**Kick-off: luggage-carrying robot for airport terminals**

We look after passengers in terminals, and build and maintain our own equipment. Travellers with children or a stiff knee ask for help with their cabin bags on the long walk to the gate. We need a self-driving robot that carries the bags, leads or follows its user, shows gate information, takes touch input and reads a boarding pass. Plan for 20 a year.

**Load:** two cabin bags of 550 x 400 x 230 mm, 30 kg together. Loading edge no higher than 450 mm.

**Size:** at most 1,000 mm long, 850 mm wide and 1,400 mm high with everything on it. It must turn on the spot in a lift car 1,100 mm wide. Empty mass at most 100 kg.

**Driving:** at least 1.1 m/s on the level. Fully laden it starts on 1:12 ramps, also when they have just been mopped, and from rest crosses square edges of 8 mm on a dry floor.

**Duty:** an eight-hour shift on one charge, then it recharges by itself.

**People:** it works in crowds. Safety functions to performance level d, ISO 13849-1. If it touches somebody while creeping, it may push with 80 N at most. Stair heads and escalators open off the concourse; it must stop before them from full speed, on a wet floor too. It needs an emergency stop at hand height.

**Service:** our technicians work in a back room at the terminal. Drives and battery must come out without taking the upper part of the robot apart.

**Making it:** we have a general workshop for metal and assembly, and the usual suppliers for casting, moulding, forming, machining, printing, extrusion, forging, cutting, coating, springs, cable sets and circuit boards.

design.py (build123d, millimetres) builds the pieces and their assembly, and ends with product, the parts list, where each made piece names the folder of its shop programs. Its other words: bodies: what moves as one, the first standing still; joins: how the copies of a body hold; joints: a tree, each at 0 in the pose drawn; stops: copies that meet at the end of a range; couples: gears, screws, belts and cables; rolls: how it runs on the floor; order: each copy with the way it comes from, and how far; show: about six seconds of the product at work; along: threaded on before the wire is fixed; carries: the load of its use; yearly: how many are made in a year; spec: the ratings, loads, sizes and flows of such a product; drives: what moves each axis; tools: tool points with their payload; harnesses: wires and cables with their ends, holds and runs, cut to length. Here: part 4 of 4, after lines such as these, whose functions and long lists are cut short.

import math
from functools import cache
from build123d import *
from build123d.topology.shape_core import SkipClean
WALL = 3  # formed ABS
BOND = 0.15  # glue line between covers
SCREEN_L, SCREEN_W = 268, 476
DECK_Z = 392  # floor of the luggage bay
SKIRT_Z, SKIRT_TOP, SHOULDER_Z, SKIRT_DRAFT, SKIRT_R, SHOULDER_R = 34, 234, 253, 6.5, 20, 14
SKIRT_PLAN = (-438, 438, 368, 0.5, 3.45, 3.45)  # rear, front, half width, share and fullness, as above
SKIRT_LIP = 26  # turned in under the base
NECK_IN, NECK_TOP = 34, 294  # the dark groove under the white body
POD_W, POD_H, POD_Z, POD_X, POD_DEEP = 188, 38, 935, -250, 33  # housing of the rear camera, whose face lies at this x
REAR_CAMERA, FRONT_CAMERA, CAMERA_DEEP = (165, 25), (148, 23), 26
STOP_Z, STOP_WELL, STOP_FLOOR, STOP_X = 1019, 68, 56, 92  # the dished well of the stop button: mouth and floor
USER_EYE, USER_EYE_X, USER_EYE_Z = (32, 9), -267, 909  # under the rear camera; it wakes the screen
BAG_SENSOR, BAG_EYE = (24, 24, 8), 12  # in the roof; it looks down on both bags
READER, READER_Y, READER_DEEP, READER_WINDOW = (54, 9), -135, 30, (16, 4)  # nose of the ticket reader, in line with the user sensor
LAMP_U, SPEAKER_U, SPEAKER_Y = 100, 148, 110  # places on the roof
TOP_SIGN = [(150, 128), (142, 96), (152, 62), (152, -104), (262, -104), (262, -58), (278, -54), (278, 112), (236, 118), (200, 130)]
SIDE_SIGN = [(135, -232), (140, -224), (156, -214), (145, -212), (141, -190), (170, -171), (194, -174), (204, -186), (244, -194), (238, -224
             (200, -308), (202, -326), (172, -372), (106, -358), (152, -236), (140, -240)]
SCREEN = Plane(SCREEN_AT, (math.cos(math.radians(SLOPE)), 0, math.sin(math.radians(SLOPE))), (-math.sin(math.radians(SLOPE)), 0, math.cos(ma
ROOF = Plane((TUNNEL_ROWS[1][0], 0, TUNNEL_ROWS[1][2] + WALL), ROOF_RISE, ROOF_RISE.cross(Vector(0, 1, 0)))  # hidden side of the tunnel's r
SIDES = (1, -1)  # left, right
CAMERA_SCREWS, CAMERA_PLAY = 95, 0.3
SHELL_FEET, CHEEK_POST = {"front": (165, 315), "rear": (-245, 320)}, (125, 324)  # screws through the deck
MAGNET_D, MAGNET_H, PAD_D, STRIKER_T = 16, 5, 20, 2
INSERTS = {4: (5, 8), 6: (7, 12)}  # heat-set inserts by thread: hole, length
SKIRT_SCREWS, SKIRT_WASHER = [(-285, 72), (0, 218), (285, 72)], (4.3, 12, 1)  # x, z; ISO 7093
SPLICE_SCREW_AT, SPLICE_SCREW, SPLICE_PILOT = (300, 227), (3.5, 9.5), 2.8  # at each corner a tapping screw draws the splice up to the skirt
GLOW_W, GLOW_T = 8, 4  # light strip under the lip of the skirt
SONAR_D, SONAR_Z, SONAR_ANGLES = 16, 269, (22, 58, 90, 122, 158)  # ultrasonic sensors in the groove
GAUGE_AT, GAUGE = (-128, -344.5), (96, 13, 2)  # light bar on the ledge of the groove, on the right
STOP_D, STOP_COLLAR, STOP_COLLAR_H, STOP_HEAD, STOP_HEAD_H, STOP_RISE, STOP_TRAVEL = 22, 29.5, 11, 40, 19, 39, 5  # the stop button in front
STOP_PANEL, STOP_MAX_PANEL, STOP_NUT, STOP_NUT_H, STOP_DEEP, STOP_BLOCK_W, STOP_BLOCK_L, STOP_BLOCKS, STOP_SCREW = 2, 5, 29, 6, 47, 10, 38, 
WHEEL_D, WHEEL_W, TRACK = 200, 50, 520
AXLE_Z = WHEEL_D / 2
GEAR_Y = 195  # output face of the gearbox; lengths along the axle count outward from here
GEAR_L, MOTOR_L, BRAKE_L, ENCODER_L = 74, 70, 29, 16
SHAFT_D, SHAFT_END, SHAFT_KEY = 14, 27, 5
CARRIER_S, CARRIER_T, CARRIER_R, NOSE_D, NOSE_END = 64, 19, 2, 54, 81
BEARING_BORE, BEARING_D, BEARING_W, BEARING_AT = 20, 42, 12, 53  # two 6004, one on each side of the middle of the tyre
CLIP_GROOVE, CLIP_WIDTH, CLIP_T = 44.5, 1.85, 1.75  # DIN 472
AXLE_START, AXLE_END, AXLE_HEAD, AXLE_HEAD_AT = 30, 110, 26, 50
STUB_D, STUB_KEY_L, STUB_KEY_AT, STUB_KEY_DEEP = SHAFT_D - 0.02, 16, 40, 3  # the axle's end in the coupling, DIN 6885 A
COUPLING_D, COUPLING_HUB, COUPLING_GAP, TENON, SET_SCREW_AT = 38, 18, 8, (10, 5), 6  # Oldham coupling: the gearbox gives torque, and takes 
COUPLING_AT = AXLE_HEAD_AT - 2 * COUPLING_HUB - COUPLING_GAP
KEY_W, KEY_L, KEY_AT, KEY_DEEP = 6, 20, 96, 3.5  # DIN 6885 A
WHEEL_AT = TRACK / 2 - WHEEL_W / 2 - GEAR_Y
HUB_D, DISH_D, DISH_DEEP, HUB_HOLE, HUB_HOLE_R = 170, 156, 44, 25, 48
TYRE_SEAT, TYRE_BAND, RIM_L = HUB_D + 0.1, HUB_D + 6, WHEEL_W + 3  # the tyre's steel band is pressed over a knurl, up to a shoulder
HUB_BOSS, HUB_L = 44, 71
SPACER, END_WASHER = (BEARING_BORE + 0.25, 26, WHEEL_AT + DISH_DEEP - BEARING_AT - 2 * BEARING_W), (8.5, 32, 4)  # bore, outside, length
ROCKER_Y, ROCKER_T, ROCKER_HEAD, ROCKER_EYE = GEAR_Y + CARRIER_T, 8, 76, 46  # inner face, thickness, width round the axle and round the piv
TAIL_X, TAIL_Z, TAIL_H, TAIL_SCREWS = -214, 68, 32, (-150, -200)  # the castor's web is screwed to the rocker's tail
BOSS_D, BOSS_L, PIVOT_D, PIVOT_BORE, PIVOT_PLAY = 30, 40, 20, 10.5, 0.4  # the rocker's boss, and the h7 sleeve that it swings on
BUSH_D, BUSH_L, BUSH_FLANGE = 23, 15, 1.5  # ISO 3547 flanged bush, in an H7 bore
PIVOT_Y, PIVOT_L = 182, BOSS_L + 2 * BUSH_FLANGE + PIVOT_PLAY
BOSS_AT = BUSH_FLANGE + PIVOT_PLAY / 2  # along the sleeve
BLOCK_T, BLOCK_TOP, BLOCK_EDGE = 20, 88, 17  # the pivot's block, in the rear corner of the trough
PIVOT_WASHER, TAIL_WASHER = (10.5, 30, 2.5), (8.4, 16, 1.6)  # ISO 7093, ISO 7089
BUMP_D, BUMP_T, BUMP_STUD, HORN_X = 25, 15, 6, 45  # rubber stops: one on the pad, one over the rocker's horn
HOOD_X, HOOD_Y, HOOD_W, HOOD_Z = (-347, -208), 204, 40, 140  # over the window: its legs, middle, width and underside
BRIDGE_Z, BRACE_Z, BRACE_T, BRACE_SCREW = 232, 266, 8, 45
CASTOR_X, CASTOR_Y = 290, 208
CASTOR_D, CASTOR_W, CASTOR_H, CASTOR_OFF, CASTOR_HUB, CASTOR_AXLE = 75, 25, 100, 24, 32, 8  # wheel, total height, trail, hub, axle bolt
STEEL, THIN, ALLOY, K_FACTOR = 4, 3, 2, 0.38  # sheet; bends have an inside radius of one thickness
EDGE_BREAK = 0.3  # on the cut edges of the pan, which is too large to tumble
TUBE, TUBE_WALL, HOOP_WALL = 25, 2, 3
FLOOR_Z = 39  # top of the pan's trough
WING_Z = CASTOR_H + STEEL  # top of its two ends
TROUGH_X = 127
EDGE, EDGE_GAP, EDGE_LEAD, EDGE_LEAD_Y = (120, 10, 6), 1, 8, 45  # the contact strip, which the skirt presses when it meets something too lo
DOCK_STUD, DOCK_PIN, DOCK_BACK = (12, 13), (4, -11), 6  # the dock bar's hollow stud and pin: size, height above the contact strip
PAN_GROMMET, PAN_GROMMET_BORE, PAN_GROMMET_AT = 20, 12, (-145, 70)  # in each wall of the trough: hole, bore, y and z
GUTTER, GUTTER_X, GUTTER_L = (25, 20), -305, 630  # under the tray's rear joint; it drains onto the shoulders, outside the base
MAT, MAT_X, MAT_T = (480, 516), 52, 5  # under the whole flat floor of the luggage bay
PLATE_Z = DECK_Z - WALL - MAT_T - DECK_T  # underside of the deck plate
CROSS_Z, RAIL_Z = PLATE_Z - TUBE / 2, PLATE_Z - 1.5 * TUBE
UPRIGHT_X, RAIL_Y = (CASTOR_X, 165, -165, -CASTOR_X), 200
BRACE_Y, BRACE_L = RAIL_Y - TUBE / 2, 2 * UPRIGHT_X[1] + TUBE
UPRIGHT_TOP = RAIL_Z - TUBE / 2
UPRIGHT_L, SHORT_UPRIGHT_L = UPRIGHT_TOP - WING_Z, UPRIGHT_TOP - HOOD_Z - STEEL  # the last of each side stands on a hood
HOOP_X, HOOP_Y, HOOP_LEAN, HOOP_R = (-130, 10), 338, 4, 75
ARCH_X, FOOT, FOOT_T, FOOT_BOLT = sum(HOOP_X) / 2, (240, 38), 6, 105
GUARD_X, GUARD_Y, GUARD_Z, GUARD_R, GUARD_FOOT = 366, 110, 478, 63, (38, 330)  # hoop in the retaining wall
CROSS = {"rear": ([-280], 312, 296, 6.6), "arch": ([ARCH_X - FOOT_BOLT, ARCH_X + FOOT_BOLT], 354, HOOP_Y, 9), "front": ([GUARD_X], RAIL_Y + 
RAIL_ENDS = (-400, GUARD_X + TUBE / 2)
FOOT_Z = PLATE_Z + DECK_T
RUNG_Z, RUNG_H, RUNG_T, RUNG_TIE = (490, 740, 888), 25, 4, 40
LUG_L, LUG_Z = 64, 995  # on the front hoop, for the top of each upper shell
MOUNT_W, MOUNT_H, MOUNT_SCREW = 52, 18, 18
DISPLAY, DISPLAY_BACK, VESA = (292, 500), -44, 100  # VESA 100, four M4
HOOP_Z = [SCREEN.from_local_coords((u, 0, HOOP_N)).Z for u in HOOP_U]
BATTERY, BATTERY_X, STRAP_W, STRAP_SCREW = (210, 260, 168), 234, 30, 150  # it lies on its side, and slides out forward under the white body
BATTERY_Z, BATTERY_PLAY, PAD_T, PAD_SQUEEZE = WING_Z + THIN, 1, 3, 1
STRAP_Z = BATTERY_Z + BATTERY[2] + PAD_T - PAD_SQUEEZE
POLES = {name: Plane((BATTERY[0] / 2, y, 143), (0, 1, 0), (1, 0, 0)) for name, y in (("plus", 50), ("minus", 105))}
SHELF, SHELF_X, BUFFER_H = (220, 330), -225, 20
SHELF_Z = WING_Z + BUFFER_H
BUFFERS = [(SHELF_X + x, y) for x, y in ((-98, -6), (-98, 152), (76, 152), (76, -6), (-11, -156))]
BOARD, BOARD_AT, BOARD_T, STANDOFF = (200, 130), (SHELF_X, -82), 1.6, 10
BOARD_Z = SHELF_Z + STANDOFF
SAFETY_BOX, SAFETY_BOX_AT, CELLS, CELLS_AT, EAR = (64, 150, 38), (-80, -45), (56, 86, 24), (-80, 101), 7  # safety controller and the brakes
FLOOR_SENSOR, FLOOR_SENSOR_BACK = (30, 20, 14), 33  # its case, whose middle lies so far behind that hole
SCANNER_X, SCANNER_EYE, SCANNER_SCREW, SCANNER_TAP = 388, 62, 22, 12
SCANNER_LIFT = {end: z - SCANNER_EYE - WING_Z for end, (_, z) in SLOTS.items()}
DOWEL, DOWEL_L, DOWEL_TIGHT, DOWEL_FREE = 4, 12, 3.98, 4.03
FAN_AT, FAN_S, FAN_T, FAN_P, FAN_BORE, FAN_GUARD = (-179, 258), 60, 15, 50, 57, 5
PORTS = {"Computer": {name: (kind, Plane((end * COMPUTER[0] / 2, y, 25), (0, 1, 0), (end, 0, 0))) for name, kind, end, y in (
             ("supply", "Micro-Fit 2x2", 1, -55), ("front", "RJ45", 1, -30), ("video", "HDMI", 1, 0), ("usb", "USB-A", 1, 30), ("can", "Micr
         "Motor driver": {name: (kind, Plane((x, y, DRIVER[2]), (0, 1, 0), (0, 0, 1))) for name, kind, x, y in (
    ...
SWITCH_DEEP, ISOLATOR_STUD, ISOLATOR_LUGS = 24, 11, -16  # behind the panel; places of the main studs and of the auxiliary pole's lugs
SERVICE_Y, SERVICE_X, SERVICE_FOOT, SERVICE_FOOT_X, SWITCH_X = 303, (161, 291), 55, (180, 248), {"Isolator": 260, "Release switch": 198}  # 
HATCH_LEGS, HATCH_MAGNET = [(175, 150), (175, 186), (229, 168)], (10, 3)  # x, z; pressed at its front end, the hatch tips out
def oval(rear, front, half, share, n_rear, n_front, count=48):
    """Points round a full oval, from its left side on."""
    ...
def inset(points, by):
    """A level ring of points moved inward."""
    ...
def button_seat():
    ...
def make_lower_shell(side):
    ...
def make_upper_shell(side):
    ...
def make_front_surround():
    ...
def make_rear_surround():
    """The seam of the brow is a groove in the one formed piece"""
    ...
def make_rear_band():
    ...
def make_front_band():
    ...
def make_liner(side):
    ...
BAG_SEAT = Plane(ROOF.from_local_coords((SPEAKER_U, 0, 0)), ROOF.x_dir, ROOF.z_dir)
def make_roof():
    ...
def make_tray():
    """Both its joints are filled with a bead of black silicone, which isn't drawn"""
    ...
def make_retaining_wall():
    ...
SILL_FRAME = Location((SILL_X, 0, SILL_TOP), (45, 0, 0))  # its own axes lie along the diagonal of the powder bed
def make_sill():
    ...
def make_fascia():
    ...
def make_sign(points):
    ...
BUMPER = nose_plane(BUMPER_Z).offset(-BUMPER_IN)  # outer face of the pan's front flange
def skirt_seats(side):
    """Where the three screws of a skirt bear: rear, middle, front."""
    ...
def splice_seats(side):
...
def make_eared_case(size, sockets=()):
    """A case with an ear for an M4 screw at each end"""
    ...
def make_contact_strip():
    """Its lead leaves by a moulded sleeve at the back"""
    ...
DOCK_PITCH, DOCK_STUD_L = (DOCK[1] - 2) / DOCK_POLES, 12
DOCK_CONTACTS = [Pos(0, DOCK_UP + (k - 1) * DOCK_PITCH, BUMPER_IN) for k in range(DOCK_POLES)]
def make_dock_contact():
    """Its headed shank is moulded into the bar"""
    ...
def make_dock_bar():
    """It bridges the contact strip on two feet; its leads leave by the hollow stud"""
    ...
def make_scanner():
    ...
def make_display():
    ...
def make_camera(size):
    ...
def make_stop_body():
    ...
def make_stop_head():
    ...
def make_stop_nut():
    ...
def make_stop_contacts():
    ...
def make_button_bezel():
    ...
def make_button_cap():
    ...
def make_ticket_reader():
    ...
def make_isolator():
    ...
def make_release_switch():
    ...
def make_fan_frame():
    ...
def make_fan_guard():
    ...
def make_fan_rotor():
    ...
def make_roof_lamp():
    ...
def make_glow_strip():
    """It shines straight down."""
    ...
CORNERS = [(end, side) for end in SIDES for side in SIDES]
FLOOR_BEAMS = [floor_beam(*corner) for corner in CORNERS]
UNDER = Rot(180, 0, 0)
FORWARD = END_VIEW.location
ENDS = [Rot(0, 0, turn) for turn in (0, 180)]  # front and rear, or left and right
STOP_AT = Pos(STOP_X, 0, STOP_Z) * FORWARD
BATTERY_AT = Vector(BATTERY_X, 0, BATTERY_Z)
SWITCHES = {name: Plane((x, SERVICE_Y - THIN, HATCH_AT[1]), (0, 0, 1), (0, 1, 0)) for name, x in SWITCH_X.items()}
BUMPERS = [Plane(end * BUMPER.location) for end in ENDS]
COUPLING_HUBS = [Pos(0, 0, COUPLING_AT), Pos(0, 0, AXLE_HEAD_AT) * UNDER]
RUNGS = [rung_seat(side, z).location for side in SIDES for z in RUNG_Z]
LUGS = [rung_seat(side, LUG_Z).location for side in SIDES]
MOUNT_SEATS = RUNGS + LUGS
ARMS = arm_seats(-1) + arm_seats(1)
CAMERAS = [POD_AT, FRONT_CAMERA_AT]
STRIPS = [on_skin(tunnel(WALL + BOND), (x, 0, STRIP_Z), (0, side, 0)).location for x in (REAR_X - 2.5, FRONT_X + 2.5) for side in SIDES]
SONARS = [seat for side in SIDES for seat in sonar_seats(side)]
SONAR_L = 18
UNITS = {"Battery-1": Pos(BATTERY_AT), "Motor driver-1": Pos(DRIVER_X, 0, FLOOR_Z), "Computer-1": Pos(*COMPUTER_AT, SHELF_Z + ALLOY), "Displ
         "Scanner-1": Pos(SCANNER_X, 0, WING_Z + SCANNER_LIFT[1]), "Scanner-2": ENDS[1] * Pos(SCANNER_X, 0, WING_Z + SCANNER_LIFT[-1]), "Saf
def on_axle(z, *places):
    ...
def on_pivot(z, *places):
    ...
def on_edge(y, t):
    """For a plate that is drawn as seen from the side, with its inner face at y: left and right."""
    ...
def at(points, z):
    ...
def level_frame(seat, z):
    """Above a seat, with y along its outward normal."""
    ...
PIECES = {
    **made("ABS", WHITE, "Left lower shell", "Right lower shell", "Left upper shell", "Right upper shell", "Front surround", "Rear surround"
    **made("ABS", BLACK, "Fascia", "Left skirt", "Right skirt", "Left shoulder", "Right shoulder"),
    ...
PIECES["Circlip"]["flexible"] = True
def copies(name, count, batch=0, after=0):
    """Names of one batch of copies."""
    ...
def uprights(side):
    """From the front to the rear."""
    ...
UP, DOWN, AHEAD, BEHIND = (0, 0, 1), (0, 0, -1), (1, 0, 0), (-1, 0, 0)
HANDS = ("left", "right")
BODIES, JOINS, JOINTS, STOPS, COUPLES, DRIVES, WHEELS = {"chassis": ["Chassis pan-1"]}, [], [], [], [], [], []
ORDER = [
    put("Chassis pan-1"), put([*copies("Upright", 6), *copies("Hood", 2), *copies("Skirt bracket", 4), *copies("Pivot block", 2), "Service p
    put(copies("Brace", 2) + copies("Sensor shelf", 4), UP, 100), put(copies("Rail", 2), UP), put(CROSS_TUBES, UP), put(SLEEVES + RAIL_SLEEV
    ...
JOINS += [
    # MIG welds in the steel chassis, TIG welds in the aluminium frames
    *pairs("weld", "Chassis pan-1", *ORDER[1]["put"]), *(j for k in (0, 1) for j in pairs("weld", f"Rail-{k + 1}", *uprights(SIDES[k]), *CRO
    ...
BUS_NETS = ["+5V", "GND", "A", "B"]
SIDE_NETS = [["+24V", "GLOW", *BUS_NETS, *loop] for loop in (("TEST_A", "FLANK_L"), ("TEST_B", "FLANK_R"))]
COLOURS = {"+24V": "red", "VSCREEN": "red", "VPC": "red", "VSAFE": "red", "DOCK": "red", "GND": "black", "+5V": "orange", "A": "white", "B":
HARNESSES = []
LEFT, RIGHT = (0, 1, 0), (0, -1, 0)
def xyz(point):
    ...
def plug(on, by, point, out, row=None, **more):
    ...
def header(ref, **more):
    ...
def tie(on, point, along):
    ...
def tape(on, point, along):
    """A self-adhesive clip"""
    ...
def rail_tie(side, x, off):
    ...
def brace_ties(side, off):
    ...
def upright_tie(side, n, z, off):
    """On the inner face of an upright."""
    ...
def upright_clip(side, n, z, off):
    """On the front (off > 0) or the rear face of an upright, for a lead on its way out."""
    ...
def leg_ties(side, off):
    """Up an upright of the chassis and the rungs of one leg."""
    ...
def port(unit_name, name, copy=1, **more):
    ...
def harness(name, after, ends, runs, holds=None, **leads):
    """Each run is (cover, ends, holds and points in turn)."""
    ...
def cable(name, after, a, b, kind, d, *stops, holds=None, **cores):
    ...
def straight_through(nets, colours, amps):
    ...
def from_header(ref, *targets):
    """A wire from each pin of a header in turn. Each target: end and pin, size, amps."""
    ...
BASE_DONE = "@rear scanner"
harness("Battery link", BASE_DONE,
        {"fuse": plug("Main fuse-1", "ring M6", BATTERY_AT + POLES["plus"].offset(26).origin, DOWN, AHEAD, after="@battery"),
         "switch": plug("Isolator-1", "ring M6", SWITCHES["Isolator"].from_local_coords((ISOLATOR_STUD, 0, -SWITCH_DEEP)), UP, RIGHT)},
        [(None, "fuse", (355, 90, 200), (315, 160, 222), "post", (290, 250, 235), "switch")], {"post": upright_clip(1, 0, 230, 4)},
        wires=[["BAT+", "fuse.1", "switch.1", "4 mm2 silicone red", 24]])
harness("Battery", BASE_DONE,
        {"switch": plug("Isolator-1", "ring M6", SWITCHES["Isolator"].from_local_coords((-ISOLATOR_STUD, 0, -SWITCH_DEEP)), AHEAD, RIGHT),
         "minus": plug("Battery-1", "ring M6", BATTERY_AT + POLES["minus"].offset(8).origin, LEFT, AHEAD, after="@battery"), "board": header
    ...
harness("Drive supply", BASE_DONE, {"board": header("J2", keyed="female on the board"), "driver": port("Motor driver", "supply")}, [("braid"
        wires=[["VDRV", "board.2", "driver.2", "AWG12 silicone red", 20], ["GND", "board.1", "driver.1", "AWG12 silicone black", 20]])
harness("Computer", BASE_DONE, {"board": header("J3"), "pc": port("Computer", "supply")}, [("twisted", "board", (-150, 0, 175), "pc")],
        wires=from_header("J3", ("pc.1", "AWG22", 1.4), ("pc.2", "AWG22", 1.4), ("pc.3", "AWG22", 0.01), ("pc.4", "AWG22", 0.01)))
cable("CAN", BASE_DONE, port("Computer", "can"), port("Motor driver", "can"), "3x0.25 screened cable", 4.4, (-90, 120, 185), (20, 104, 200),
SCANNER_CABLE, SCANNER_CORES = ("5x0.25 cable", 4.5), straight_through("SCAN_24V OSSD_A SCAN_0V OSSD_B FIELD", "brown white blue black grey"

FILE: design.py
harness("Front scanner", BASE_DONE,
        {"pc": port("Computer", "front"), "box": port("Safety controller", "front scanner", keyed="white housing"), **{name: port("Scanner", name, after="@front scanner") for name in PORTS["Scanner"]}},
        [(None, "pc", (-135, 40, 200), (-128, 10, 320), "cross", (-135, -160, 348), "rear"), (None, "box", (-85, -70, 200), (-105, -150, 320), "rear"), ("ties", "rear", "middle", "front", "post"),
         (None, "post", (345, -150, 152), "net"), (None, "post", (330, -185, 140), (395, -130, 145), "safety")],
        {"cross": tape("Arch cross tube-1", (CROSS["arch"][0][0] + TUBE / 2 + 3, -70, CROSS_Z - 4), LEFT),
         "rear": rail_tie(-1, -50, 5), "middle": rail_tie(-1, 80, 5), "front": rail_tie(-1, 200, 5), "post": upright_tie(-1, 0, 225, 5)},
        cables=[{"kind": "Cat6", "d": 5, "from": "pc", "to": "net", "amps": 0.05}, {"kind": SCANNER_CABLE[0], "d": SCANNER_CABLE[1], "from": "box", "to": "safety", "cores": SCANNER_CORES}])
cable("Rear scanner", BASE_DONE, port("Computer", "rear"), port("Scanner", "net", 2), "Cat6", 5, amps=0.05)
cable("Rear scanner safety", BASE_DONE, port("Safety controller", "rear scanner", keyed="black housing"), port("Scanner", "safety", 2), *SCANNER_CABLE,
      (-82, 40, 180), (-100, 140, 215), "near", "far", (-385, 150, 160), holds={name: tape(uprights(1)[n], (UPRIGHT_X[n], BRACE_Y - 3, 205), AHEAD) for name, n in (("near", 2), ("far", 3))}, cores=SCANNER_CORES)
harness("Drive safety", BASE_DONE,
        {"board": header("J9"), "box": port("Safety controller", "main"), "driver": port("Motor driver", "safety"),
         "switch": plug("Release switch-1", "solder", SWITCHES["Release switch"].offset(-SWITCH_DEEP).origin, RIGHT, UP, pitch=6),
         "cells": plug("Release battery-1", "lead", (CELLS_AT[0], CELLS_AT[1] + 35, FLOOR_Z + CELLS[2]), UP, AHEAD)},
        [("braid", "box", "fork"), ("braid", "fork", (-105, -22, 205), (-160, -25, 205), "board"), ("sleeve", "fork", (-80, 10, 225), (-110, 130, 262), "rear", "front"), ("twisted", "cells", (-90, 160, 170), (-105, 170, 245), "rear"),
         ("sleeve", "front", (112, 150, 245), (104, 105, 160), "driver"), ("sleeve", "front", (165, 170, 235), "post", "switch")],
        {"fork": {"at": xyz(Vector(port("Safety controller", "main")["at"]) + (0, 0, 70)), "along": xyz(UP)}, **brace_ties(1, 4), "post": upright_clip(1, 1, 205, 3)},
        wires=from_header("J9", *((f"box.{n}", "AWG24", 0.7 if n < 3 else 0.04) for n in range(1, 13)), ("driver.2", "AWG24", 0.2), ("driver.1", "AWG24", 0.2))
        + [[net, f"box.{13 + n}", to, "AWG24 grey", 0.02] for n, (net, to) in enumerate(zip(
            "STO_A STO_B RUN CREEP LIMIT BLOCKED PARK_OUT PARK_IN".split(), "driver.3 driver.4 driver.5 driver.6 driver.9 driver.10 switch.1 switch.2".split()))]
        + [["CELLS+", "cells.1", "switch.3", "AWG24 red", 0.7], ["FREE", "switch.4", "driver.7", "AWG24 brown", 0.7], ["CELLS-", "cells.2", "driver.8", "AWG24 black", 0.7]])
for k, (end, name) in enumerate(zip(SIDES, ("Nose", "Tail"))):
    turned, bumper = lambda x, y, z: Vector(end * x, y, z), BUMPERS[k]
    ends = {"box": port("Safety controller", name, keyed=("white housing", "black housing")[k], fitted_in_place=True),
            "edge": plug(f"Contact strip-{k + 1}", "lead", bumper.from_local_coords((EDGE_LEAD_Y, 0, -2 * STEEL)), -bumper.z_dir, LEFT)}
    holds = {f"pan{n}": tape("Chassis pan-1", turned(x, y, CASTOR_H - (4 if end > 0 else 2.5)), along) for n, (x, y, along) in enumerate(((345, 15, LEFT), (335, -55, LEFT), (275, -115, AHEAD), (190, -130, AHEAD)))}
    runs = [("twisted", "edge", "pan0")]
    wires = [[net, f"box.{n + 1}", f"edge.{n + 1}", "AWG26 white", 0.02] for n, net in enumerate(("EDGE_A", "EDGE_B"))]
    trunk = ("braid", *holds, turned(TROUGH_X + 12, *PAN_GROMMET_AT), turned(TROUGH_X - 8, *PAN_GROMMET_AT))
    if end > 0:
        ends |= {"dock": plug("Dock bar-1", "lead", bumper.from_local_coords((0, DOCK_STUD[1], -DOCK_STUD_L)), -bumper.z_dir, LEFT, pitch=3.6), "board": header("J10", fitted_in_place=True)}
        holds |= {"post": upright_tie(-1, 1, 190, 5), **brace_ties(-1, 5)}
        runs += [("sleeve", "dock", "pan1"), (*trunk, (98, -150, 100), (140, -172, 145), "post", (150, -170, 250), "front", "rear"),
                 ("sleeve", "rear", (-110, -155, 240), (-75, -95, 170), "box"), ("sleeve", "rear", (-125, -150, 265), (-132, -60, 235), "board")]
        wires += from_header("J10", ("dock.1", "AWG14 silicone", 10), ("dock.2", "AWG14 silicone", 10), ("dock.3", "AWG22", 0.05))
    else:
        runs += [(*trunk, (-92, -145, 100), (-82, -128, 135), "box")]
    harness(name, "Dock nut-1" if end > 0 else BASE_DONE, ends, runs, holds, wires=wires)
ends = {"box": port("Safety controller", "floor")}
holds, runs, wires = {"fork": {"at": xyz(Vector(ends["box"]["at"]) + (0, 0, 90)), "along": xyz(UP)}}, [("braid", "box", "fork")], []
for k, (side, hand) in enumerate(zip(SIDES, HANDS)):
    holds[hand] = tape(f"Rail-{k + 1}", (-10, side * RAIL_Y, UPRIGHT_TOP - 3), LEFT)
    runs.append(("sleeve", "fork", (-40, side * 70, 285), hand))
for k, ((end, side), beam) in enumerate(zip(CORNERS, map(Plane, FLOOR_BEAMS))):
    ends[f"eye{k}"] = plug(f"Floor sensor-{k + 1}", "lead", beam.from_local_coords((-FLOOR_SENSOR_BACK - FLOOR_SENSOR[0] / 2, 0, 2)), -beam.x_dir, beam.y_dir)
    holds[f"rail{k}"] = tie(f"Rail-{k % 2 + 1}", (end * 195, side * (RAIL_Y + TUBE / 2 + 2), RAIL_Z - 4), AHEAD)
    runs.append(("twisted", f"eye{k}", f"rail{k}", (end * 35 - 10, side * (RAIL_Y + 28), UPRIGHT_TOP), HANDS[k % 2]))
    wires += [[net, f"box.{3 * k + n + 1}", f"eye{k}.{n + 1}", f"AWG26 {colour}", 0.03] for n, (net, colour) in enumerate((("EYE_24V", "brown"), ("EYE_0V", "blue"), (f"FLOOR_{k + 1}", "black")))]
harness("Floor sensors", BASE_DONE, ends, runs, holds, wires=wires)

NECK = [p + Vector(0, 0, NECK_TOP - 8) for p in inset(oval(*SKIRT_PLAN), NECK_IN + WALL + 3.6)]
for k, (side, hand) in enumerate(zip(SIDES, map(str.title, HANDS))):
    harness(f"{hand} motor", BASE_DONE, {"motor": plug(f"Motor stator-{k + 1}", "MR30", (0, side * (GEAR_Y + POWER_AT), AXLE_Z + SOCKET_UP), UP, LEFT), "driver": port("Motor driver", f"{hand} motor")},
            [("braid", "motor", (47, side * 65, 200), "driver")], wires=[[net, f"motor.{n + 1}", f"driver.{n + 1}", f"AWG16 silicone {colour}", 11] for n, (net, colour) in enumerate(zip("UVW", ("yellow", "green", "blue")))])
    cable(f"{hand} encoder and brake", BASE_DONE, plug(f"Motor encoder-{k + 1}", "Micro-Fit 2x5", (0, side * (GEAR_Y + FEEDBACK_AT), AXLE_Z + SOCKET_UP), UP, AHEAD), port("Motor driver", f"{hand} encoder"),
          "10x0.14 screened robot cable", 5.9, (56, side * 27, 215), cores=straight_through("ENC_5V ENC_0V ENC_A ENC_B ENC_Z HALL_U HALL_V HALL_W BRAKE+ BRAKE-", "red black green yellow grey pink blue violet brown white", 0.35))
    harness(f"{hand} fan", BASE_DONE, {"board": header(f"J{7 + k}"), "fan": plug(f"Fan frame-{k + 1}", "lead", (FAN_AT[0] - 14, side * (FAN_AT[1] - FAN_S / 2), WING_Z + 10), (0, -side, 0), AHEAD)},
            [("twisted", "board", *([(-232, 20, 195), (-205, 150, 190)] if side > 0 else [(-210, -160, 170)]), "fan")], wires=from_header(f"J{7 + k}", ("fan.1", "AWG24", 0.07), ("fan.2", "AWG24", 0.07)))

    flip, fitted = lambda p: Vector(p.X, side * p.Y, p.Z), f"@{hand.lower()} base cover"
    tapes = {f"tape{n}": tape(f"{hand} shoulder-1", flip(NECK[i]) - (0, 0, 26 * (abs(i) == 7)), flip(NECK[i + 1] - NECK[i - 1]).normalized()) for n, i in enumerate(range(-7, 8, 2))}
    nodes = {f"sonar{n}": plug(name, "JST PH 6", seat.origin - seat.z_dir * SONAR_L, -seat.z_dir, seat.x_dir) for n, (name, seat) in enumerate(zip(copies("Sonar", len(SONAR_ANGLES), k), sonar_seats(side)))}
    nodes |= {"gauge": plug("Gauge-1", "JST SH 4", gauge_seat().origin, -gauge_seat().z_dir, gauge_seat().x_dir)} if side < 0 else {}
    bus = ["sonar4", "sonar3", "sonar2", "sonar1", "sonar0", *["gauge"] * k]
    in_skirt = lambda z, by: flip(inset(oval(*SKIRT_PLAN), by + (SKIRT_TOP - z) * math.tan(math.radians(SKIRT_DRAFT)))[3] + Vector(0, 0, z))
    upright, pair = uprights(side)[2], (UPRIGHT_X[2] - TUBE / 2 - 4, side * RAIL_Y, 200)
    loads = 2 * [("AWG24", 0.2)] + 6 * [("AWG28", 0.15)]
    harness(f"{hand} skirt feed", BASE_DONE, {"board": header(f"J{5 + k}"), "pair": plug(upright, "JST SM 8", pair, UP, LEFT, mates=f"{hand} skirt.pair")},
            [("sleeve", "board", (-205, 30, 240) if side > 0 else (-270, -150, 240), (-200, side * 180, 280), "post", "pair")], {"post": tie(upright, Vector(pair) + (1, 0, 45), UP)},
            wires=from_header(f"J{5 + k}", *((f"pair.{n + 1}", *load) for n, load in enumerate(loads))))
    harness(f"{hand} skirt", f"Sonar-{len(SONAR_ANGLES)}" if side > 0 else "Gauge-1",
            {"pair": plug(upright, "JST SM 8", pair, DOWN, LEFT, mates=f"{hand} skirt feed.pair", after=fitted),
             "glow": plug(f"Glow strip-{k + 1}", "lead", in_skirt(SKIRT_Z, SKIRT_LIP) - (0, 0, GLOW_T / 2), (0, -side, 0), AHEAD), **nodes},
            [("twisted", *tapes), ("sleeve", "tape5", (-255, side * 285, 295), (-285, side * 275, 230), (-245, side * 265, 165), (-192, side * 225, 150), "pair"),
             ("twisted", "tape4", (-150, side * 305, 245), "wall", (-175, side * 305, 55), "glow"),
             *(("twisted", f"tape{t}", f"sonar{n}") for t, n in ((7, 4), (6, 3), (3, 2), (1, 1), (0, 0))),
             *[("twisted", "tape4", (-92, -312, 255), (-118, -330, 226), "gauge")] * k], {**tapes, "wall": tape(f"{hand} skirt-1", in_skirt(150, WALL + 2.5), UP)},
            wires=[[net, f"pair.{n + 1}", to, f"{size} {COLOURS.get(net, 'blue')}", amps] for n, (net, to, (size, amps)) in enumerate(zip(SIDE_NETS[k], "glow.1 glow.2 sonar4.1 sonar4.2 sonar4.3 sonar4.4 sonar3.5 sonar1.6".split(), loads))]
            + [[f"{SIDE_NETS[k][-1]}{n}", f"sonar{n + 1}.6", f"sonar{n}.5", "AWG28 blue", 0.02] for n in (1, 2)]
            + [[net, f"{a}.{n + 1}", f"{b}.{n + 1}", f"AWG28 {COLOURS[net]}", 0.15] for a, b in zip(bus, bus[1:]) for n, net in enumerate(BUS_NETS)])

harness("Left leg", "Display-1", {"video": port("Computer", "video"), "usb": port("Computer", "usb"), "screen": port("Display", "video"), "hub": port("Display", "usb")},
        [(None, "video", (-115, 135, 170), "post"), (None, "usb", (-132, 150, 172), "post"), ("braid", "post", (-110, 280, 322), (-85, HOOP_Y, FOOT_Z), "rung0", "rung1", "rung2"),
         (None, "rung2", (-92, 270, 980), "screen"), (None, "rung2", (-70, 270, 1005), "hub")], leg_ties(1, 5),
        cables=[{"kind": "HDMI cable", "d": 5, "from": "video", "to": "screen", "amps": 0.05}, {"kind": "USB cable", "d": 4, "from": "usb", "to": "hub", "amps": 0.5}])
CONTACT_X = STOP_X + 8 - STOP_DEEP
harness("Right leg", "Display-1",
        {"board": header("J4"), "display": port("Display", "supply"), "reset": plug("Reset button-1", "JST XH 2", button_seat().offset(-24).origin, -button_seat().z_dir, button_seat().x_dir),
         **{name: plug("Stop contacts-1", "ferrule", (CONTACT_X, 0, STOP_Z + way[2] * STOP_BLOCK_L / 2), way, LEFT, pitch=STOP_BLOCK_W) for name, way in (("feed", UP), ("back", DOWN))},
         "lamp": plug("Roof lamp-1", "JST PH 2", ROOF.from_local_coords((LAMP_U, -95, 6 + BOND)), ROOF.z_dir, LEFT, keyed="blue housing"),
         "bag": plug("Bag sensor-1", "JST XH 3", BAG_SEAT.offset(BOND + BAG_SENSOR[2]).origin, ROOF.z_dir, LEFT), "user": plug("User sensor-1", "JST PH 3", (USER_EYE_X + 14, 0, USER_EYE_Z), AHEAD, LEFT)},
        [("braid", "board", (-200, -150, 200), (-142, -175, 205), "post", (-110, -280, 322), (-85, -HOOP_Y, FOOT_Z), "rung0", "rung1", "rung2"), ("twisted", "rung2", (-92, -265, 975), "display"),
         ("sleeve", "rung2", (-55, -270, 1000), "hoop"), ("twisted", "hoop", (-30, -225, 1030), "reset"), ("sleeve", "hoop", (55, -135, 1058), (62, -50, 1060), "feed"), ("twisted", "hoop", (30, -60, 985), "back"),
         ("sleeve", "rung2", (-110, -270, 935), "brow"), ("twisted", "brow", (-108, -160, 949), (-90, -125, 970), "lamp"), ("twisted", "brow", (-168, -62, 918), "user"),
         ("twisted", "brow", (-105, -110, 945), (-70, -40, 985), "bag")],
        {**leg_ties(-1, 4), "hoop": tape("Front hoop-1", (HOOP_X[1], -185, HOOP_Z[1] - TUBE / 2 - 3), LEFT), "brow": tape("Rear hoop-1", (HOOP_X[0], -195, HOOP_Z[0] - TUBE / 2 - 3), LEFT)},
        wires=from_header("J4", ("display.1", "AWG22", 1.2), ("display.2", "AWG22", 1.2),
                          *((to, "AWG24", 0.13) for to in ("feed.1", "back.1", "feed.2", "back.2", "reset.1", "reset.2", "lamp.1", "lamp.2", "bag.1", "bag.2", "bag.3", "user.1", "user.2", "user.3"))))
cable("Rear camera", "Display-1", plug("Rear camera-1", "lead", (POD_X + CAMERA_DEEP, 30, POD_Z - 3), AHEAD), port("Display", "rear"), "USB cable", 3.5, (-185, 30, 930), (-125, 36, 938), amps=0.4)
cable("Ticket reader", "Display-1", plug("Ticket reader-1", "lead", (USER_EYE_X + READER_DEEP, READER_Y + 10, USER_EYE_Z), AHEAD), port("Display", "reader"), "USB cable", 3.5, (-165, -115, 922), (-120, -88, 938), (-92, -60, 972), amps=0.2)
cable("Front camera", "Display-1", plug("Front camera-1", "lead", Plane(FRONT_CAMERA_AT).from_local_coords((-15, 0, CAMERA_DEEP)), Plane(FRONT_CAMERA_AT).z_dir), port("Display", "front"), "USB cable", 3.5, (62, 30, 1098), (45, 36, 1062), (0, 60, 1045), amps=0.4)
for k, side in enumerate(SIDES):
    harness(f"{HANDS[k].title()} speaker", "Speaker-1", {"coil": plug(f"Speaker-{k + 1}", "lead", ROOF.from_local_coords((SPEAKER_U, side * (SPEAKER_Y - 16), 3 + BOND)), ROOF.z_dir, ROOF.x_dir), "amp": port("Display", HANDS[k], after="@roof")},
            [("twisted", "coil", (-45, side * 60, 1000), "amp")], wires=[["SPK+", "amp.1", "coil.1", "AWG26 red", 0.35], ["SPK-", "amp.2", "coil.2", "AWG26 black", 0.35]])

if __name__ == "__main__":
    def many(piece, places):
        return [place * piece for place in places]

    ALONG_Y = Rot(90, 0, 0)
    panel_nut = make_nut(22, 27, 5)
    under_sill = [sill_block_seat(side) * Pos(0, 0, -TUBE) for side in SIDES]
    inserts = {d: make_round((hole, -length, 0), less=[(d, -length, 0)]) for d, (hole, length) in INSERTS.items()}
    WASHER_T = 0.8
    WASHER_Z = PLATE_Z - WASHER_T
    tail_screws = [Plane((x, side * (ROCKER_Y + ROCKER_T), TAIL_Z), (1, 0, 0), (0, side, 0)).location for side in SIDES for x in TAIL_SCREWS]
    mount_screws = [seat * Pos(side * MOUNT_SCREW) * UNDER for seat in MOUNT_SEATS for side in SIDES]
    skirt_screws = [seat.location for side in SIDES for seat in skirt_seats(side)]
    # Bearings are drawn without their balls
    assembly = Compound(children=[
        Pos(0, 0, FLOOR_Z - STEEL) * folded(*pan_flat(), edge_break=EDGE_BREAK),  # Chassis pan-1
        *many(make_tube("upright"), at([(x, side * RAIL_Y) for side in SIDES for x in UPRIGHT_X[:-1]], WING_Z + UPRIGHT_L / 2)),  # Upright
        *many(folded(*hood_flat()), [Pos(sum(HOOD_X) / 2, side * HOOD_Y, HOOD_Z) for side in SIDES]),  # Hood
        *many(make_tube("short upright"), [Pos(UPRIGHT_X[-1], side * RAIL_Y, UPRIGHT_TOP - SHORT_UPRIGHT_L / 2) for side in SIDES]),  # Short upright
        *many(folded(*sensor_shelf_flat()), [floor_shelf(end, side) * Pos(0, 0, -(FLOOR_SENSOR[2] + STEEL) / 2) * Rot(90 - 90 * end * side, 0, 0) * Pos(0, 0, -STEEL / 2) for end, side in CORNERS]),  # Sensor shelf
        *many(make_tube("rail"), [Pos(sum(RAIL_ENDS) / 2, side * RAIL_Y, RAIL_Z) * FORWARD for side in SIDES]),  # Rail
        *many(make_brace(), [Pos(0, side * (BRACE_Y - BRACE_T / 2), BRACE_Z) for side in SIDES]),  # Brace
        *many(folded(*pivot_block_flat()), on_edge(PIVOT_Y - BLOCK_T, BLOCK_T)),  # Pivot block
        Pos(0, 0, WING_Z) * folded(*service_panel_flat()),  # Service panel-1
        Pos(GUTTER_X, 0, RAIL_Z + TUBE / 2) * Rot(0, 0, 90) * make_gutter(),  # Gutter-1
        Pos(CROSS["rear"][0][0], 0, CROSS_Z) * ALONG_Y * make_tube("rear"),  # Rear cross tube-1
        *many(make_tube("arch"), [Pos(x, 0, CROSS_Z) * ALONG_Y for x in CROSS["arch"][0]]),  # Arch cross tube
        Pos(GUARD_X, 0, CROSS_Z) * ALONG_Y * make_tube("front"),  # Front cross tube-1
        *many(make_crush_tube(CROSS["rear"][3]), at(DECK_BOLTS["rear"], PLATE_Z - TUBE) + under_sill),  # Small crush tube
        *many(make_crush_tube(CROSS["arch"][3]), at(DECK_BOLTS["arch"] + DECK_BOLTS["front"], PLATE_Z - TUBE)),  # Large crush tube
        *many(folded(*skirt_bracket_flat()), [level_frame(seat, WING_Z) for side in SIDES for seat in skirt_seats(side)[::2]]),  # Skirt bracket
        *many(make_round((CLINCH_HOLE, -0.9, 0), (11, 0, 4), less=[(6, -0.9, 4)]), [place * UNDER for place in at(STRAP_HOLES, CASTOR_H)]),  # Clinch nut
        *many(make_castor_plate(), at(CASTORS, CASTOR_H)),  # Castor plate
        *many(make_castor_fork(), at(CASTORS, CASTOR_H)),  # Castor fork
        *many(make_castor_wheel(), at(CASTORS, CASTOR_H)),  # Castor wheel
        *many(make_screw(8, 20), at(CASTOR_HOLES[:8], WING_Z)),  # Castor bolt
        *many(make_screw(8, 25), at(CASTOR_HOLES[8:], CASTOR_H + ROCKER_T)),  # Pad bolt
        *many(make_nut(8, 13, 6.8, 2.4), [place * UNDER for place in at(CASTOR_HOLES, CASTOR_H - 2.5) + at(DECK_BOLTS["arch"] + DECK_BOLTS["front"], PLATE_Z - TUBE)]),  # Lock nut M8

        *many(make_carrier(), on_axle(0)),  # Wheel carrier
        *many(folded(*rocker_flat()), on_edge(ROCKER_Y, ROCKER_T)),  # Rocker
        *many(make_rocker_boss(), on_pivot(BOSS_AT)),  # Rocker boss
        *many(make_round((BUSH_D, 0, BUSH_L), (BOSS_D, -BUSH_FLANGE, 0), less=[(PIVOT_D + 0.06, -BUSH_FLANGE, BUSH_L)]), on_pivot(BOSS_AT, Pos(), Pos(0, 0, BOSS_L) * UNDER)),  # Bush
        *many(make_pivot_sleeve(), on_pivot(0)),  # Pivot sleeve
        *many(make_ring(*PIVOT_WASHER), on_pivot(PIVOT_L)),  # Pivot washer
        *many(make_screw(10, 60, True), on_pivot(PIVOT_L + PIVOT_WASHER[2])),  # Pivot bolt
        *many(folded(*castor_web_flat()), on_edge(ROCKER_Y - ROCKER_T, ROCKER_T)),  # Castor web
        *many(folded(*castor_pad_flat()), at(CASTORS[2:], CASTOR_H)),  # Castor pad
        *many(make_round((6, -BUMP_STUD, 0), (BUMP_D, 0, BUMP_T)),
              [place for side in SIDES for place in (Pos(-CASTOR_X, side * CASTOR_Y, CASTOR_H + ROCKER_T), Pos(HORN_X, side * (ROCKER_Y + ROCKER_T / 2), BRIDGE_Z) * UNDER)]),  # Bump stop
        *many(make_ring(BEARING_BORE, 27, BEARING_W), on_axle(BEARING_AT, Pos(), Pos(0, 0, BEARING_W))),  # Bearing inner ring
        *many(make_round((BEARING_D, 0, BEARING_W), less=((35, 0, 0.3), (27.1, 0, BEARING_W), (35, BEARING_W - 0.3, BEARING_W))), on_axle(BEARING_AT, Pos(), Pos(0, 0, BEARING_W))),  # Bearing outer ring
        *many(make_circlip(), on_axle(BEARING_AT - CLIP_T - 0.05)),  # Circlip
        *many(make_axle(), on_axle(0)),  # Axle
        *many(make_pill(STUB_KEY_L - 0.1, SHAFT_KEY - 0.02, SHAFT_KEY), on_axle(STUB_KEY_AT, Pos(SHAFT_D / 2 - STUB_KEY_DEEP) * Rot(0, 90, 0))),  # Stub key
        *many(make_coupling_hub(), on_axle(0, *COUPLING_HUBS)),  # Coupling hub
        *many(make_coupling_disc(), on_axle((COUPLING_AT + AXLE_HEAD_AT) / 2)),  # Coupling disc
        *many(make_set_screw(5, 8), on_axle(0, *(hub * Pos(SHAFT_D / 2 - STUB_KEY_DEEP + SHAFT_KEY + 8, 0, SET_SCREW_AT) * Rot(0, 90, 0) for hub in COUPLING_HUBS))),  # Set screw
        *many(make_ring(*SPACER), on_axle(BEARING_AT + 2 * BEARING_W)),  # Axle spacer
        *many(make_pill(KEY_L - 0.1, KEY_W - 0.02, KEY_W), on_axle(KEY_AT, Pos(BEARING_BORE / 2 - KEY_DEEP) * Rot(0, 90, 0))),  # Wheel key
        *many(make_hub(), on_axle(WHEEL_AT)),  # Wheel hub
        *many(make_tyre(), on_axle(WHEEL_AT)),  # Tyre
        *many(make_ring(HUB_D, TYRE_BAND, WHEEL_W), on_axle(WHEEL_AT)),  # Tyre band
        *many(make_ring(*END_WASHER), on_axle(WHEEL_AT + HUB_L)),  # End washer
        *many(make_screw(8, 20, True), on_axle(WHEEL_AT + HUB_L + END_WASHER[2]) + [seat * Pos(0, 0, TAIL_WASHER[2]) for seat in tail_screws]),  # Shaft screw
        *many(make_ring(*TAIL_WASHER), tail_screws),  # Washer M8
        *many(make_gearbox_case(), on_axle(0)),  # Gearbox case
        *many(make_gearbox_output(), on_axle(0)),  # Gearbox output
        *many(make_gearbox_input(), on_axle(0)),  # Gearbox input
        *many(make_screw(4, 12), on_axle(0, CLAMP_AT)),  # Clamp screw
        *many(make_screw(5, 35), on_axle(0, *at(BOLTS, CARRIER_T + ROCKER_T))),  # Gearbox screw
        *many(make_motor_stator(), on_axle(0)),  # Motor stator
        *many(make_round((8, FEEDBACK_AT - 3, 25 - GEAR_L), (30, MOTOR_END + 8.1, -GEAR_L - 10.1)), on_axle(0)),  # Motor rotor
        *many(make_ring(8.1, 56, BRAKE_L), on_axle(MOTOR_END - BRAKE_L)),  # Motor brake
        *many(make_motor_encoder(), on_axle(0)),  # Motor encoder
        *many(make_screw(4, 16), [place * UNDER for place in on_axle(0, *at(BOLTS, -GEAR_L - 8))]),  # Screw M4x16
        *many(folded(*bridge_flat()), [Pos(0, 0, BRIDGE_Z) * side for side in ENDS]),  # Bridge
        *many(make_screw(6, 12, True), on_axle(BRACE_Y + STEEL - GEAR_Y, *(Pos(side * BRACE_SCREW, BRACE_Z - AXLE_Z) for side in SIDES))),  # Bridge screw

        UNITS["Motor driver-1"] * make_driver(),  # Motor driver-1
        UNITS["Safety controller-1"] * make_eared_case(SAFETY_BOX, mouths("Safety controller")),  # Safety controller-1
        Pos(*CELLS_AT, FLOOR_Z) * make_eared_case(CELLS),  # Release battery-1
        *many(make_eared_case(FLOOR_SENSOR), [beam * Pos(-FLOOR_SENSOR_BACK, 0, -FLOOR_SENSOR[2] / 2) for beam in FLOOR_BEAMS]),  # Floor sensor
        *many(make_contact_strip(), [bumper.location for bumper in BUMPERS]),  # Contact strip
        BUMPER.location * make_dock_bar(),  # Dock bar-1
        *many(make_dock_contact(), [BUMPER.location * place for place in DOCK_CONTACTS]),  # Dock contact
        BUMPER.location * Pos(0, DOCK_STUD[1], -STEEL) * UNDER * make_nut(DOCK_STUD[0], 15, 5),  # Dock nut-1
        *many(make_round((PAN_GROMMET, -2, 2), (PAN_GROMMET + 1.6, -4, -2), (PAN_GROMMET + 5, 2, 4), less=[(PAN_GROMMET_BORE, -4, 4)]),
              [Pos(end * TROUGH_X, *PAN_GROMMET_AT) * Rot(0, 90 * end, 0) for end in SIDES]),  # Pan grommet

        *many(make_fan_frame(), at(FANS, WING_Z)),  # Fan frame
        *many(make_fan_rotor(), at(FANS, WING_Z)),  # Fan rotor
        *many(make_fan_guard(), at(FANS, WING_Z + FAN_T)),  # Filter guard
        *many(make_screw(4, 25), at(FAN_HOLES, WING_Z + FAN_T + FAN_GUARD)),  # Fan screw
        *many(make_round((4, -6, 0), (15, 0, BUFFER_H), less=[(4, BUFFER_H - 8, BUFFER_H)]), at(BUFFERS, WING_Z)),  # Buffer
        Pos(0, 0, SHELF_Z) * folded(*electronics_plate_flat()),  # Electronics plate-1
        *many(make_ring(3, 4.2, STANDOFF), at(STANDOFFS, SHELF_Z)),  # Standoff
        Pos(*BOARD_AT, BOARD_Z) * make_board(),  # Power board-1
        *many(make_screw(3, 6), at(STANDOFFS, BOARD_Z + BOARD_T)),  # Board screw
        UNITS["Computer-1"] * make_computer(),  # Computer-1
        *many(make_screw(4, 8, True), [*at(DRIVER_HOLES, FLOOR_Z + 3), *at(BUFFERS, SHELF_Z + ALLOY), *(place * UNDER for place in at(NUT_PLACES, WASHER_Z)),
                                       *(beam * ear * Pos(0, 0, STEEL - FLOOR_SENSOR[2] / 2) for beam in FLOOR_BEAMS for ear in FLOOR_SENSOR_EARS), *at(BOX_HOLES, FLOOR_Z + STEEL), *at(PEDESTAL_HOLES[2:], WING_Z + SCANNER_LIFT[-1])]),  # Screw M4x8
        Pos(SCANNER_X, 0, WING_Z) * make_pedestal(1),  # Front pedestal-1
        Pos(-SCANNER_X, 0, WING_Z) * make_pedestal(-1),  # Rear pedestal-1
        *many(make_round((DOWEL, 0, DOWEL_L)), at(DOWEL_HOLES[::2], CASTOR_H)),  # Dowel
        *many(make_diamond_pin(), at(DOWEL_HOLES[1::2], CASTOR_H)),  # Diamond pin
        *many(make_screw(4, 25), at(PEDESTAL_HOLES[:2], WING_Z + SCANNER_LIFT[1])),  # Pedestal screw
        *many(make_scanner(), [UNITS["Scanner-1"], UNITS["Scanner-2"]]),  # Scanner
        *many(make_screw(4, 30), [place * UNDER for place in at(SCANNER_HOLES[:2], WING_Z)]),  # Screw M4x30
        Pos(BATTERY_X, 0, WING_Z) * folded(*battery_tray_flat()),  # Battery tray-1
        SWITCHES["Isolator"].location * make_isolator(),  # Isolator-1
        SWITCHES["Isolator"].location * Pos(0, 0, THIN) * panel_nut,  # Isolator nut-1
        SWITCHES["Release switch"].location * make_release_switch(),  # Release switch-1
        SWITCHES["Release switch"].location * Pos(0, 0, THIN) * panel_nut,  # Release nut-1
        Pos(BATTERY_AT) * make_battery(),  # Battery-1
        Pos(BATTERY_X, 0, STRAP_Z) * folded(*battery_strap_flat()),  # Battery strap-1
        *many(folded(*plain_flat("Battery pad")), at(both_sides([(BATTERY_X, BATTERY[1] / 2 - 22)]), STRAP_Z - PAD_T)),  # Battery pad
        *many(make_screw(6, 16, True), at(STRAP_HOLES, BATTERY_Z + THIN)),  # Strap screw
        Pos(BATTERY_AT) * POLES["plus"].offset(8).location * make_round((22, 0, 18), (6, 18, 28), less=[(6, 0, 12)]),  # Main fuse-1

        Pos(0, 0, PLATE_Z) * folded(*deck_flat()),  # Deck plate-1
        *many(make_screw(6, 40, True), at(DECK_BOLTS["rear"], FOOT_Z)),  # Deck bolt
        *many(make_screw(6, 35, True), [place * UNDER for place in under_sill]),  # Sill screw
        *many(make_nut(6, 10, 5.2, 1.8), [place * UNDER for place in at(DECK_BOLTS["rear"], PLATE_Z - TUBE)]),  # Lock nut M6
        *many(folded(*arch_foot_flat()), [Pos(ARCH_X, side * HOOP_Y, FOOT_Z) for side in SIDES]),  # Arch foot
        Pos(HOOP_X[0], 0, FOOT_Z + FOOT_T) * make_hoop("rear"),  # Rear hoop-1
        Pos(HOOP_X[1], 0, FOOT_Z + FOOT_T) * make_hoop("front"),  # Front hoop-1
        *many(folded(*rung_flat()), RUNGS),  # Rung
        *many(folded(*lug_flat()), LUGS),  # Lug
        *many(make_grommet(), [Pos(ARCH_X, side * HOOP_Y, PLATE_Z) for side in SIDES]),  # Grommet
        *many(make_round((MAGNET_D, -MAGNET_H, 0), (4, 0, 8)), RUNGS),  # Magnet
        *many(make_round((PAD_D, -MAGNET_H - STRIKER_T, -MAGNET_H)), RUNGS),  # Striker
        SCREEN.offset(DISPLAY_BACK - ALLOY).location * folded(*display_carrier_flat()),  # Display carrier-1
        Pos(GUARD_X, 0, FOOT_Z) * folded(*guard_foot_flat()),  # Guard foot-1
        Pos(GUARD_X, 0, FOOT_Z + FOOT_T) * make_hoop("guard"),  # Guard hoop-1
        Pos(GUARD_X, 0, GUARD_Z) * make_wall_saddle(),  # Wall saddle-1
        *many(make_screw(8, 45), at(DECK_BOLTS["arch"] + DECK_BOLTS["front"], FOOT_Z + FOOT_T)),  # Frame bolt
        UNITS["Display-1"] * make_display(),  # Display-1
        SCREEN.offset(-WALL - BOND).location * make_case((SCREEN_L, SCREEN_W, 2.4), 3),  # Display glass-1
        *many(make_screw(4, 10, True), [*(place * UNDER for place in at(COMPUTER_HOLES, SHELF_Z)),
                                        *(SCREEN.location * place * UNDER for place in at(grid((0, 0), VESA, VESA), DISPLAY_BACK - ALLOY)),
                                        *(seat.offset(-ALLOY).location * UNDER for seat in ARMS), *(place * Pos(0, 0, SKIRT_WASHER[2]) for place in skirt_screws)]),  # Screw M4x10
        *many(make_ring(*SKIRT_WASHER), skirt_screws),  # Skirt washer
        *many(make_screw(4, 12, True), [*(place * UNDER for place in at(FOOT_PLACES, WASHER_Z)), *(camera * Pos(side * CAMERA_SCREWS / 2, 0, POD_DEEP) for camera in CAMERAS for side in SIDES),
                                        *(place * Pos(0, 0, WASHER_T) for place in mount_screws), *(place * UNDER for place in at(SCANNER_HOLES[2:], WING_Z))]),  # Screw M4x12
        *many(make_ring(4.3, 9, WASHER_T), at(NUT_PLACES + FOOT_PLACES, WASHER_Z) + mount_screws),  # Washer
        *many(make_round((8, 0, MAT_T - BOND - 1.2), (23, MAT_T - BOND - 1.2, MAT_T - BOND), less=[(4, 0, MAT_T)]), at(NUT_PLACES, FOOT_Z)),  # Bonding nut
        *many(inserts[4], [place * UNDER for place in [*(rung * Pos(side * MOUNT_SCREW, 0, RUNG_T) for rung in MOUNT_SEATS for side in SIDES), *at(FOOT_PLACES, FOOT_Z), *(seat.location for seat in ARMS)]]),  # Insert
        *many(inserts[6], [sill_block_seat(side) * UNDER for side in SIDES]),  # Sill insert
        *many(make_sill_block(), map(sill_block_seat, SIDES)),  # Sill block
        *many(folded(*plain_flat("Seam strip")), STRIPS),  # Seam strip
        RUNGS[0] * Pos(0, 0, RUNG_T) * make_shell_mount(1, RUNG_Z[0]),  # Left low mount-1
        RUNGS[1] * Pos(0, 0, RUNG_T) * make_shell_mount(1, RUNG_Z[1]),  # Left middle mount-1
        RUNGS[2] * Pos(0, 0, RUNG_T) * make_shell_mount(1, RUNG_Z[2]),  # Left high mount-1
        RUNGS[3] * Pos(0, 0, RUNG_T) * make_shell_mount(-1, RUNG_Z[0]),  # Right low mount-1
        RUNGS[4] * Pos(0, 0, RUNG_T) * make_shell_mount(-1, RUNG_Z[1]),  # Right middle mount-1
        RUNGS[5] * Pos(0, 0, RUNG_T) * make_shell_mount(-1, RUNG_Z[2]),  # Right high mount-1
        LUGS[0] * Pos(0, 0, RUNG_T) * make_shell_mount(1, LUG_Z),  # Left top mount-1
        LUGS[1] * Pos(0, 0, RUNG_T) * make_shell_mount(-1, LUG_Z),  # Right top mount-1
        pad_seat(1, RUNG_Z[0]) * make_liner_pad(1, RUNG_Z[0]),  # Left low pad-1
        pad_seat(1, RUNG_Z[1]) * make_liner_pad(1, RUNG_Z[1]),  # Left middle pad-1
        pad_seat(1, RUNG_Z[2]) * make_liner_pad(1, RUNG_Z[2]),  # Left high pad-1
        pad_seat(-1, RUNG_Z[0]) * make_liner_pad(-1, RUNG_Z[0]),  # Right low pad-1
        pad_seat(-1, RUNG_Z[1]) * make_liner_pad(-1, RUNG_Z[1]),  # Right middle pad-1
        pad_seat(-1, RUNG_Z[2]) * make_liner_pad(-1, RUNG_Z[2]),  # Right high pad-1
        on_deck(1, SHELL_FEET["front"]) * make_shell_foot(1, "front"),  # Left front foot-1
        on_deck(1, SHELL_FEET["rear"]) * make_shell_foot(1, "rear"),  # Left rear foot-1
        on_deck(-1, SHELL_FEET["front"]) * make_shell_foot(-1, "front"),  # Right front foot-1
        on_deck(-1, SHELL_FEET["rear"]) * make_shell_foot(-1, "rear"),  # Right rear foot-1
        on_deck(1, CHEEK_POST) * make_cheek_post(1),  # Left cheek post-1
        on_deck(-1, CHEEK_POST) * make_cheek_post(-1),  # Right cheek post-1
        cleat_seat(1, "front") * make_cleat(1, "front"),  # Left front cleat-1
        cleat_seat(1, "rear") * make_cleat(1, "rear"),  # Left rear cleat-1
        Location() * make_band_cleat(1),  # Left band cleat-1
        Location() * make_rim_splice(1),  # Left rim splice-1
        cleat_seat(-1, "front") * make_cleat(-1, "front"),  # Right front cleat-1
        cleat_seat(-1, "rear") * make_cleat(-1, "rear"),  # Right rear cleat-1
        Location() * make_band_cleat(-1),  # Right band cleat-1
        Location() * make_rim_splice(-1),  # Right rim splice-1
        Pos(0, 0, FOOT_Z) * folded(*deck_mat_flat()),  # Deck mat-1

        Location() * make_lower_shell(1),  # Left lower shell-1
        Location() * make_lower_shell(-1),  # Right lower shell-1
        Location() * make_upper_shell(1),  # Left upper shell-1
        Location() * make_upper_shell(-1),  # Right upper shell-1
        Location() * make_front_surround(),  # Front surround-1
        Location() * make_rear_surround(),  # Rear surround-1
        Location() * make_front_band(),  # Front band-1
        Location() * make_rear_band(),  # Rear band-1
        Location() * make_liner(1),  # Left liner-1
        Location() * make_liner(-1),  # Right liner-1
        Location() * make_roof(),  # Roof-1
        Location() * make_tray(),  # Tray-1
        Location() * make_retaining_wall(),  # Retaining wall-1
        SILL_FRAME * make_sill(),  # Sill-1
        SCREEN.location * make_fascia(),  # Fascia-1
        SCREEN.location * make_sign(TOP_SIGN),  # Top sign-1
        SCREEN.location * make_sign(SIDE_SIGN),  # Side sign-1
        Location() * make_skirt(1),  # Left skirt-1
        Location() * make_skirt(-1),  # Right skirt-1
        Location() * make_shoulder(1),  # Left shoulder-1
        Location() * make_shoulder(-1),  # Right shoulder-1
        *many(make_side_splice(), ENDS),  # Side splice
        *many(make_corner_splice(True), ENDS),  # Tongued splice
        *many(make_corner_splice(False), ENDS),  # Corner splice
        *many(make_tapping_screw(*SPLICE_SCREW), [seat.location for side in SIDES for seat in splice_seats(side)]),  # Splice screw
        *many(make_skirt_hook(), [side * end * BUMPER.location * end for side in ENDS for end in ENDS]),  # Skirt hook
        Location() * make_hatch(),  # Hatch-1
        *many(make_round((HATCH_MAGNET[0], 0, HATCH_MAGNET[1])), [Pos(x, SERVICE_Y, z) * Rot(-90, 0, 0) for x, z in HATCH_LEGS]),  # Hatch magnet
        *many(make_glow_strip(), ENDS),  # Glow strip
        *many(make_round((SONAR_D, -SONAR_L, BOND), (SONAR_D + 4, BOND, 1.4)), [seat.location for seat in SONARS]),  # Sonar
        gauge_seat().offset(BOND).location * make_case(GAUGE, 3),  # Gauge-1

        POD_AT * make_camera_pod(),  # Camera pod-1
        CAMERAS[0] * make_camera(REAR_CAMERA),  # Rear camera-1
        Pos(USER_EYE_X, 0, USER_EYE_Z) * FORWARD * make_pill(*(size - 2 * BOND for size in USER_EYE), 14),  # User sensor-1
        BAG_SEAT.offset(BOND).location * make_case(BAG_SENSOR, 3),  # Bag sensor-1
        Pos(USER_EYE_X, READER_Y, USER_EYE_Z) * FORWARD * make_ticket_reader(),  # Ticket reader-1
        Location() * make_crown_insert(),  # Crown insert-1
        CAMERAS[1] * make_camera(FRONT_CAMERA),  # Front camera-1
        STOP_AT * make_stop_body(),  # Stop body-1
        STOP_AT * make_stop_head(),  # Stop head-1
        STOP_AT * Pos(0, 0, STOP_PANEL - WALL) * make_stop_nut(),  # Stop nut-1
        STOP_AT * make_stop_contacts(),  # Stop contacts-1
        button_seat().offset(BOND).location * make_button_bezel(),  # Reset button-1
        button_seat().offset(BOND).location * make_button_cap(),  # Reset cap-1
        button_seat().offset(-WALL - 0.4).location * UNDER * panel_nut,  # Reset nut-1
        ROOF.location * make_roof_lamp(),  # Roof lamp-1
        *many(make_round((40, 0, 3), (22, 3, 7), less=[(32, 0, 1.5)]), [ROOF.location * place for place in at([(SPEAKER_U, side * SPEAKER_Y) for side in SIDES], BOND)]),  # Speaker
    ])

SWIVELS = [joint["name"] for joint in JOINTS if joint["name"].endswith("swivel")]
product = {
    "name": "Airporter luggage-carrying robot", "yearly": 20, "pieces": PIECES, "joins": JOINS, "order": ORDER,
    "bodies": {**BODIES, "stop button": ["Stop head-1"]},
    # The stop button latches when pressed and is turned to let go; only its stroke is a joint
    "joints": [*JOINTS, {"name": "stop button", "type": "slide", "on": "chassis", "moves": "stop button", "at": [STOP_X + STOP_RISE, 0, STOP_Z], "axis": BEHIND, "range": [0, STOP_TRAVEL]}],
    "stops": STOPS, "couples": COUPLES, "drives": DRIVES, "harnesses": HARNESSES,
    "rolls": {"along": AHEAD, "wheels": WHEELS},
    "tools": [{"on": "Tray-1", "at": [0, 0, DECK_Z], "payload_kg": 30}],
    "carries": [{"on": ["Tray-1"], "newtons": 300}],  # the tray lies on the mat, which spreads this over the deck
    "show": [{"light": True, "seconds": 0.5}, {"move": {"roll": 900}, "seconds": 2.4}, {"move": {name: 180 for name in SWIVELS}, "seconds": 0.8},
             {"move": {"roll": 0}, "seconds": 2}, {"move": {"stop button": STOP_TRAVEL}, "seconds": 0.4}],
    "spec": {"grams": 90000,
             "size": [880, 746, None], "volts": 25.6, "watts": 140, "run_hours": 8},
}
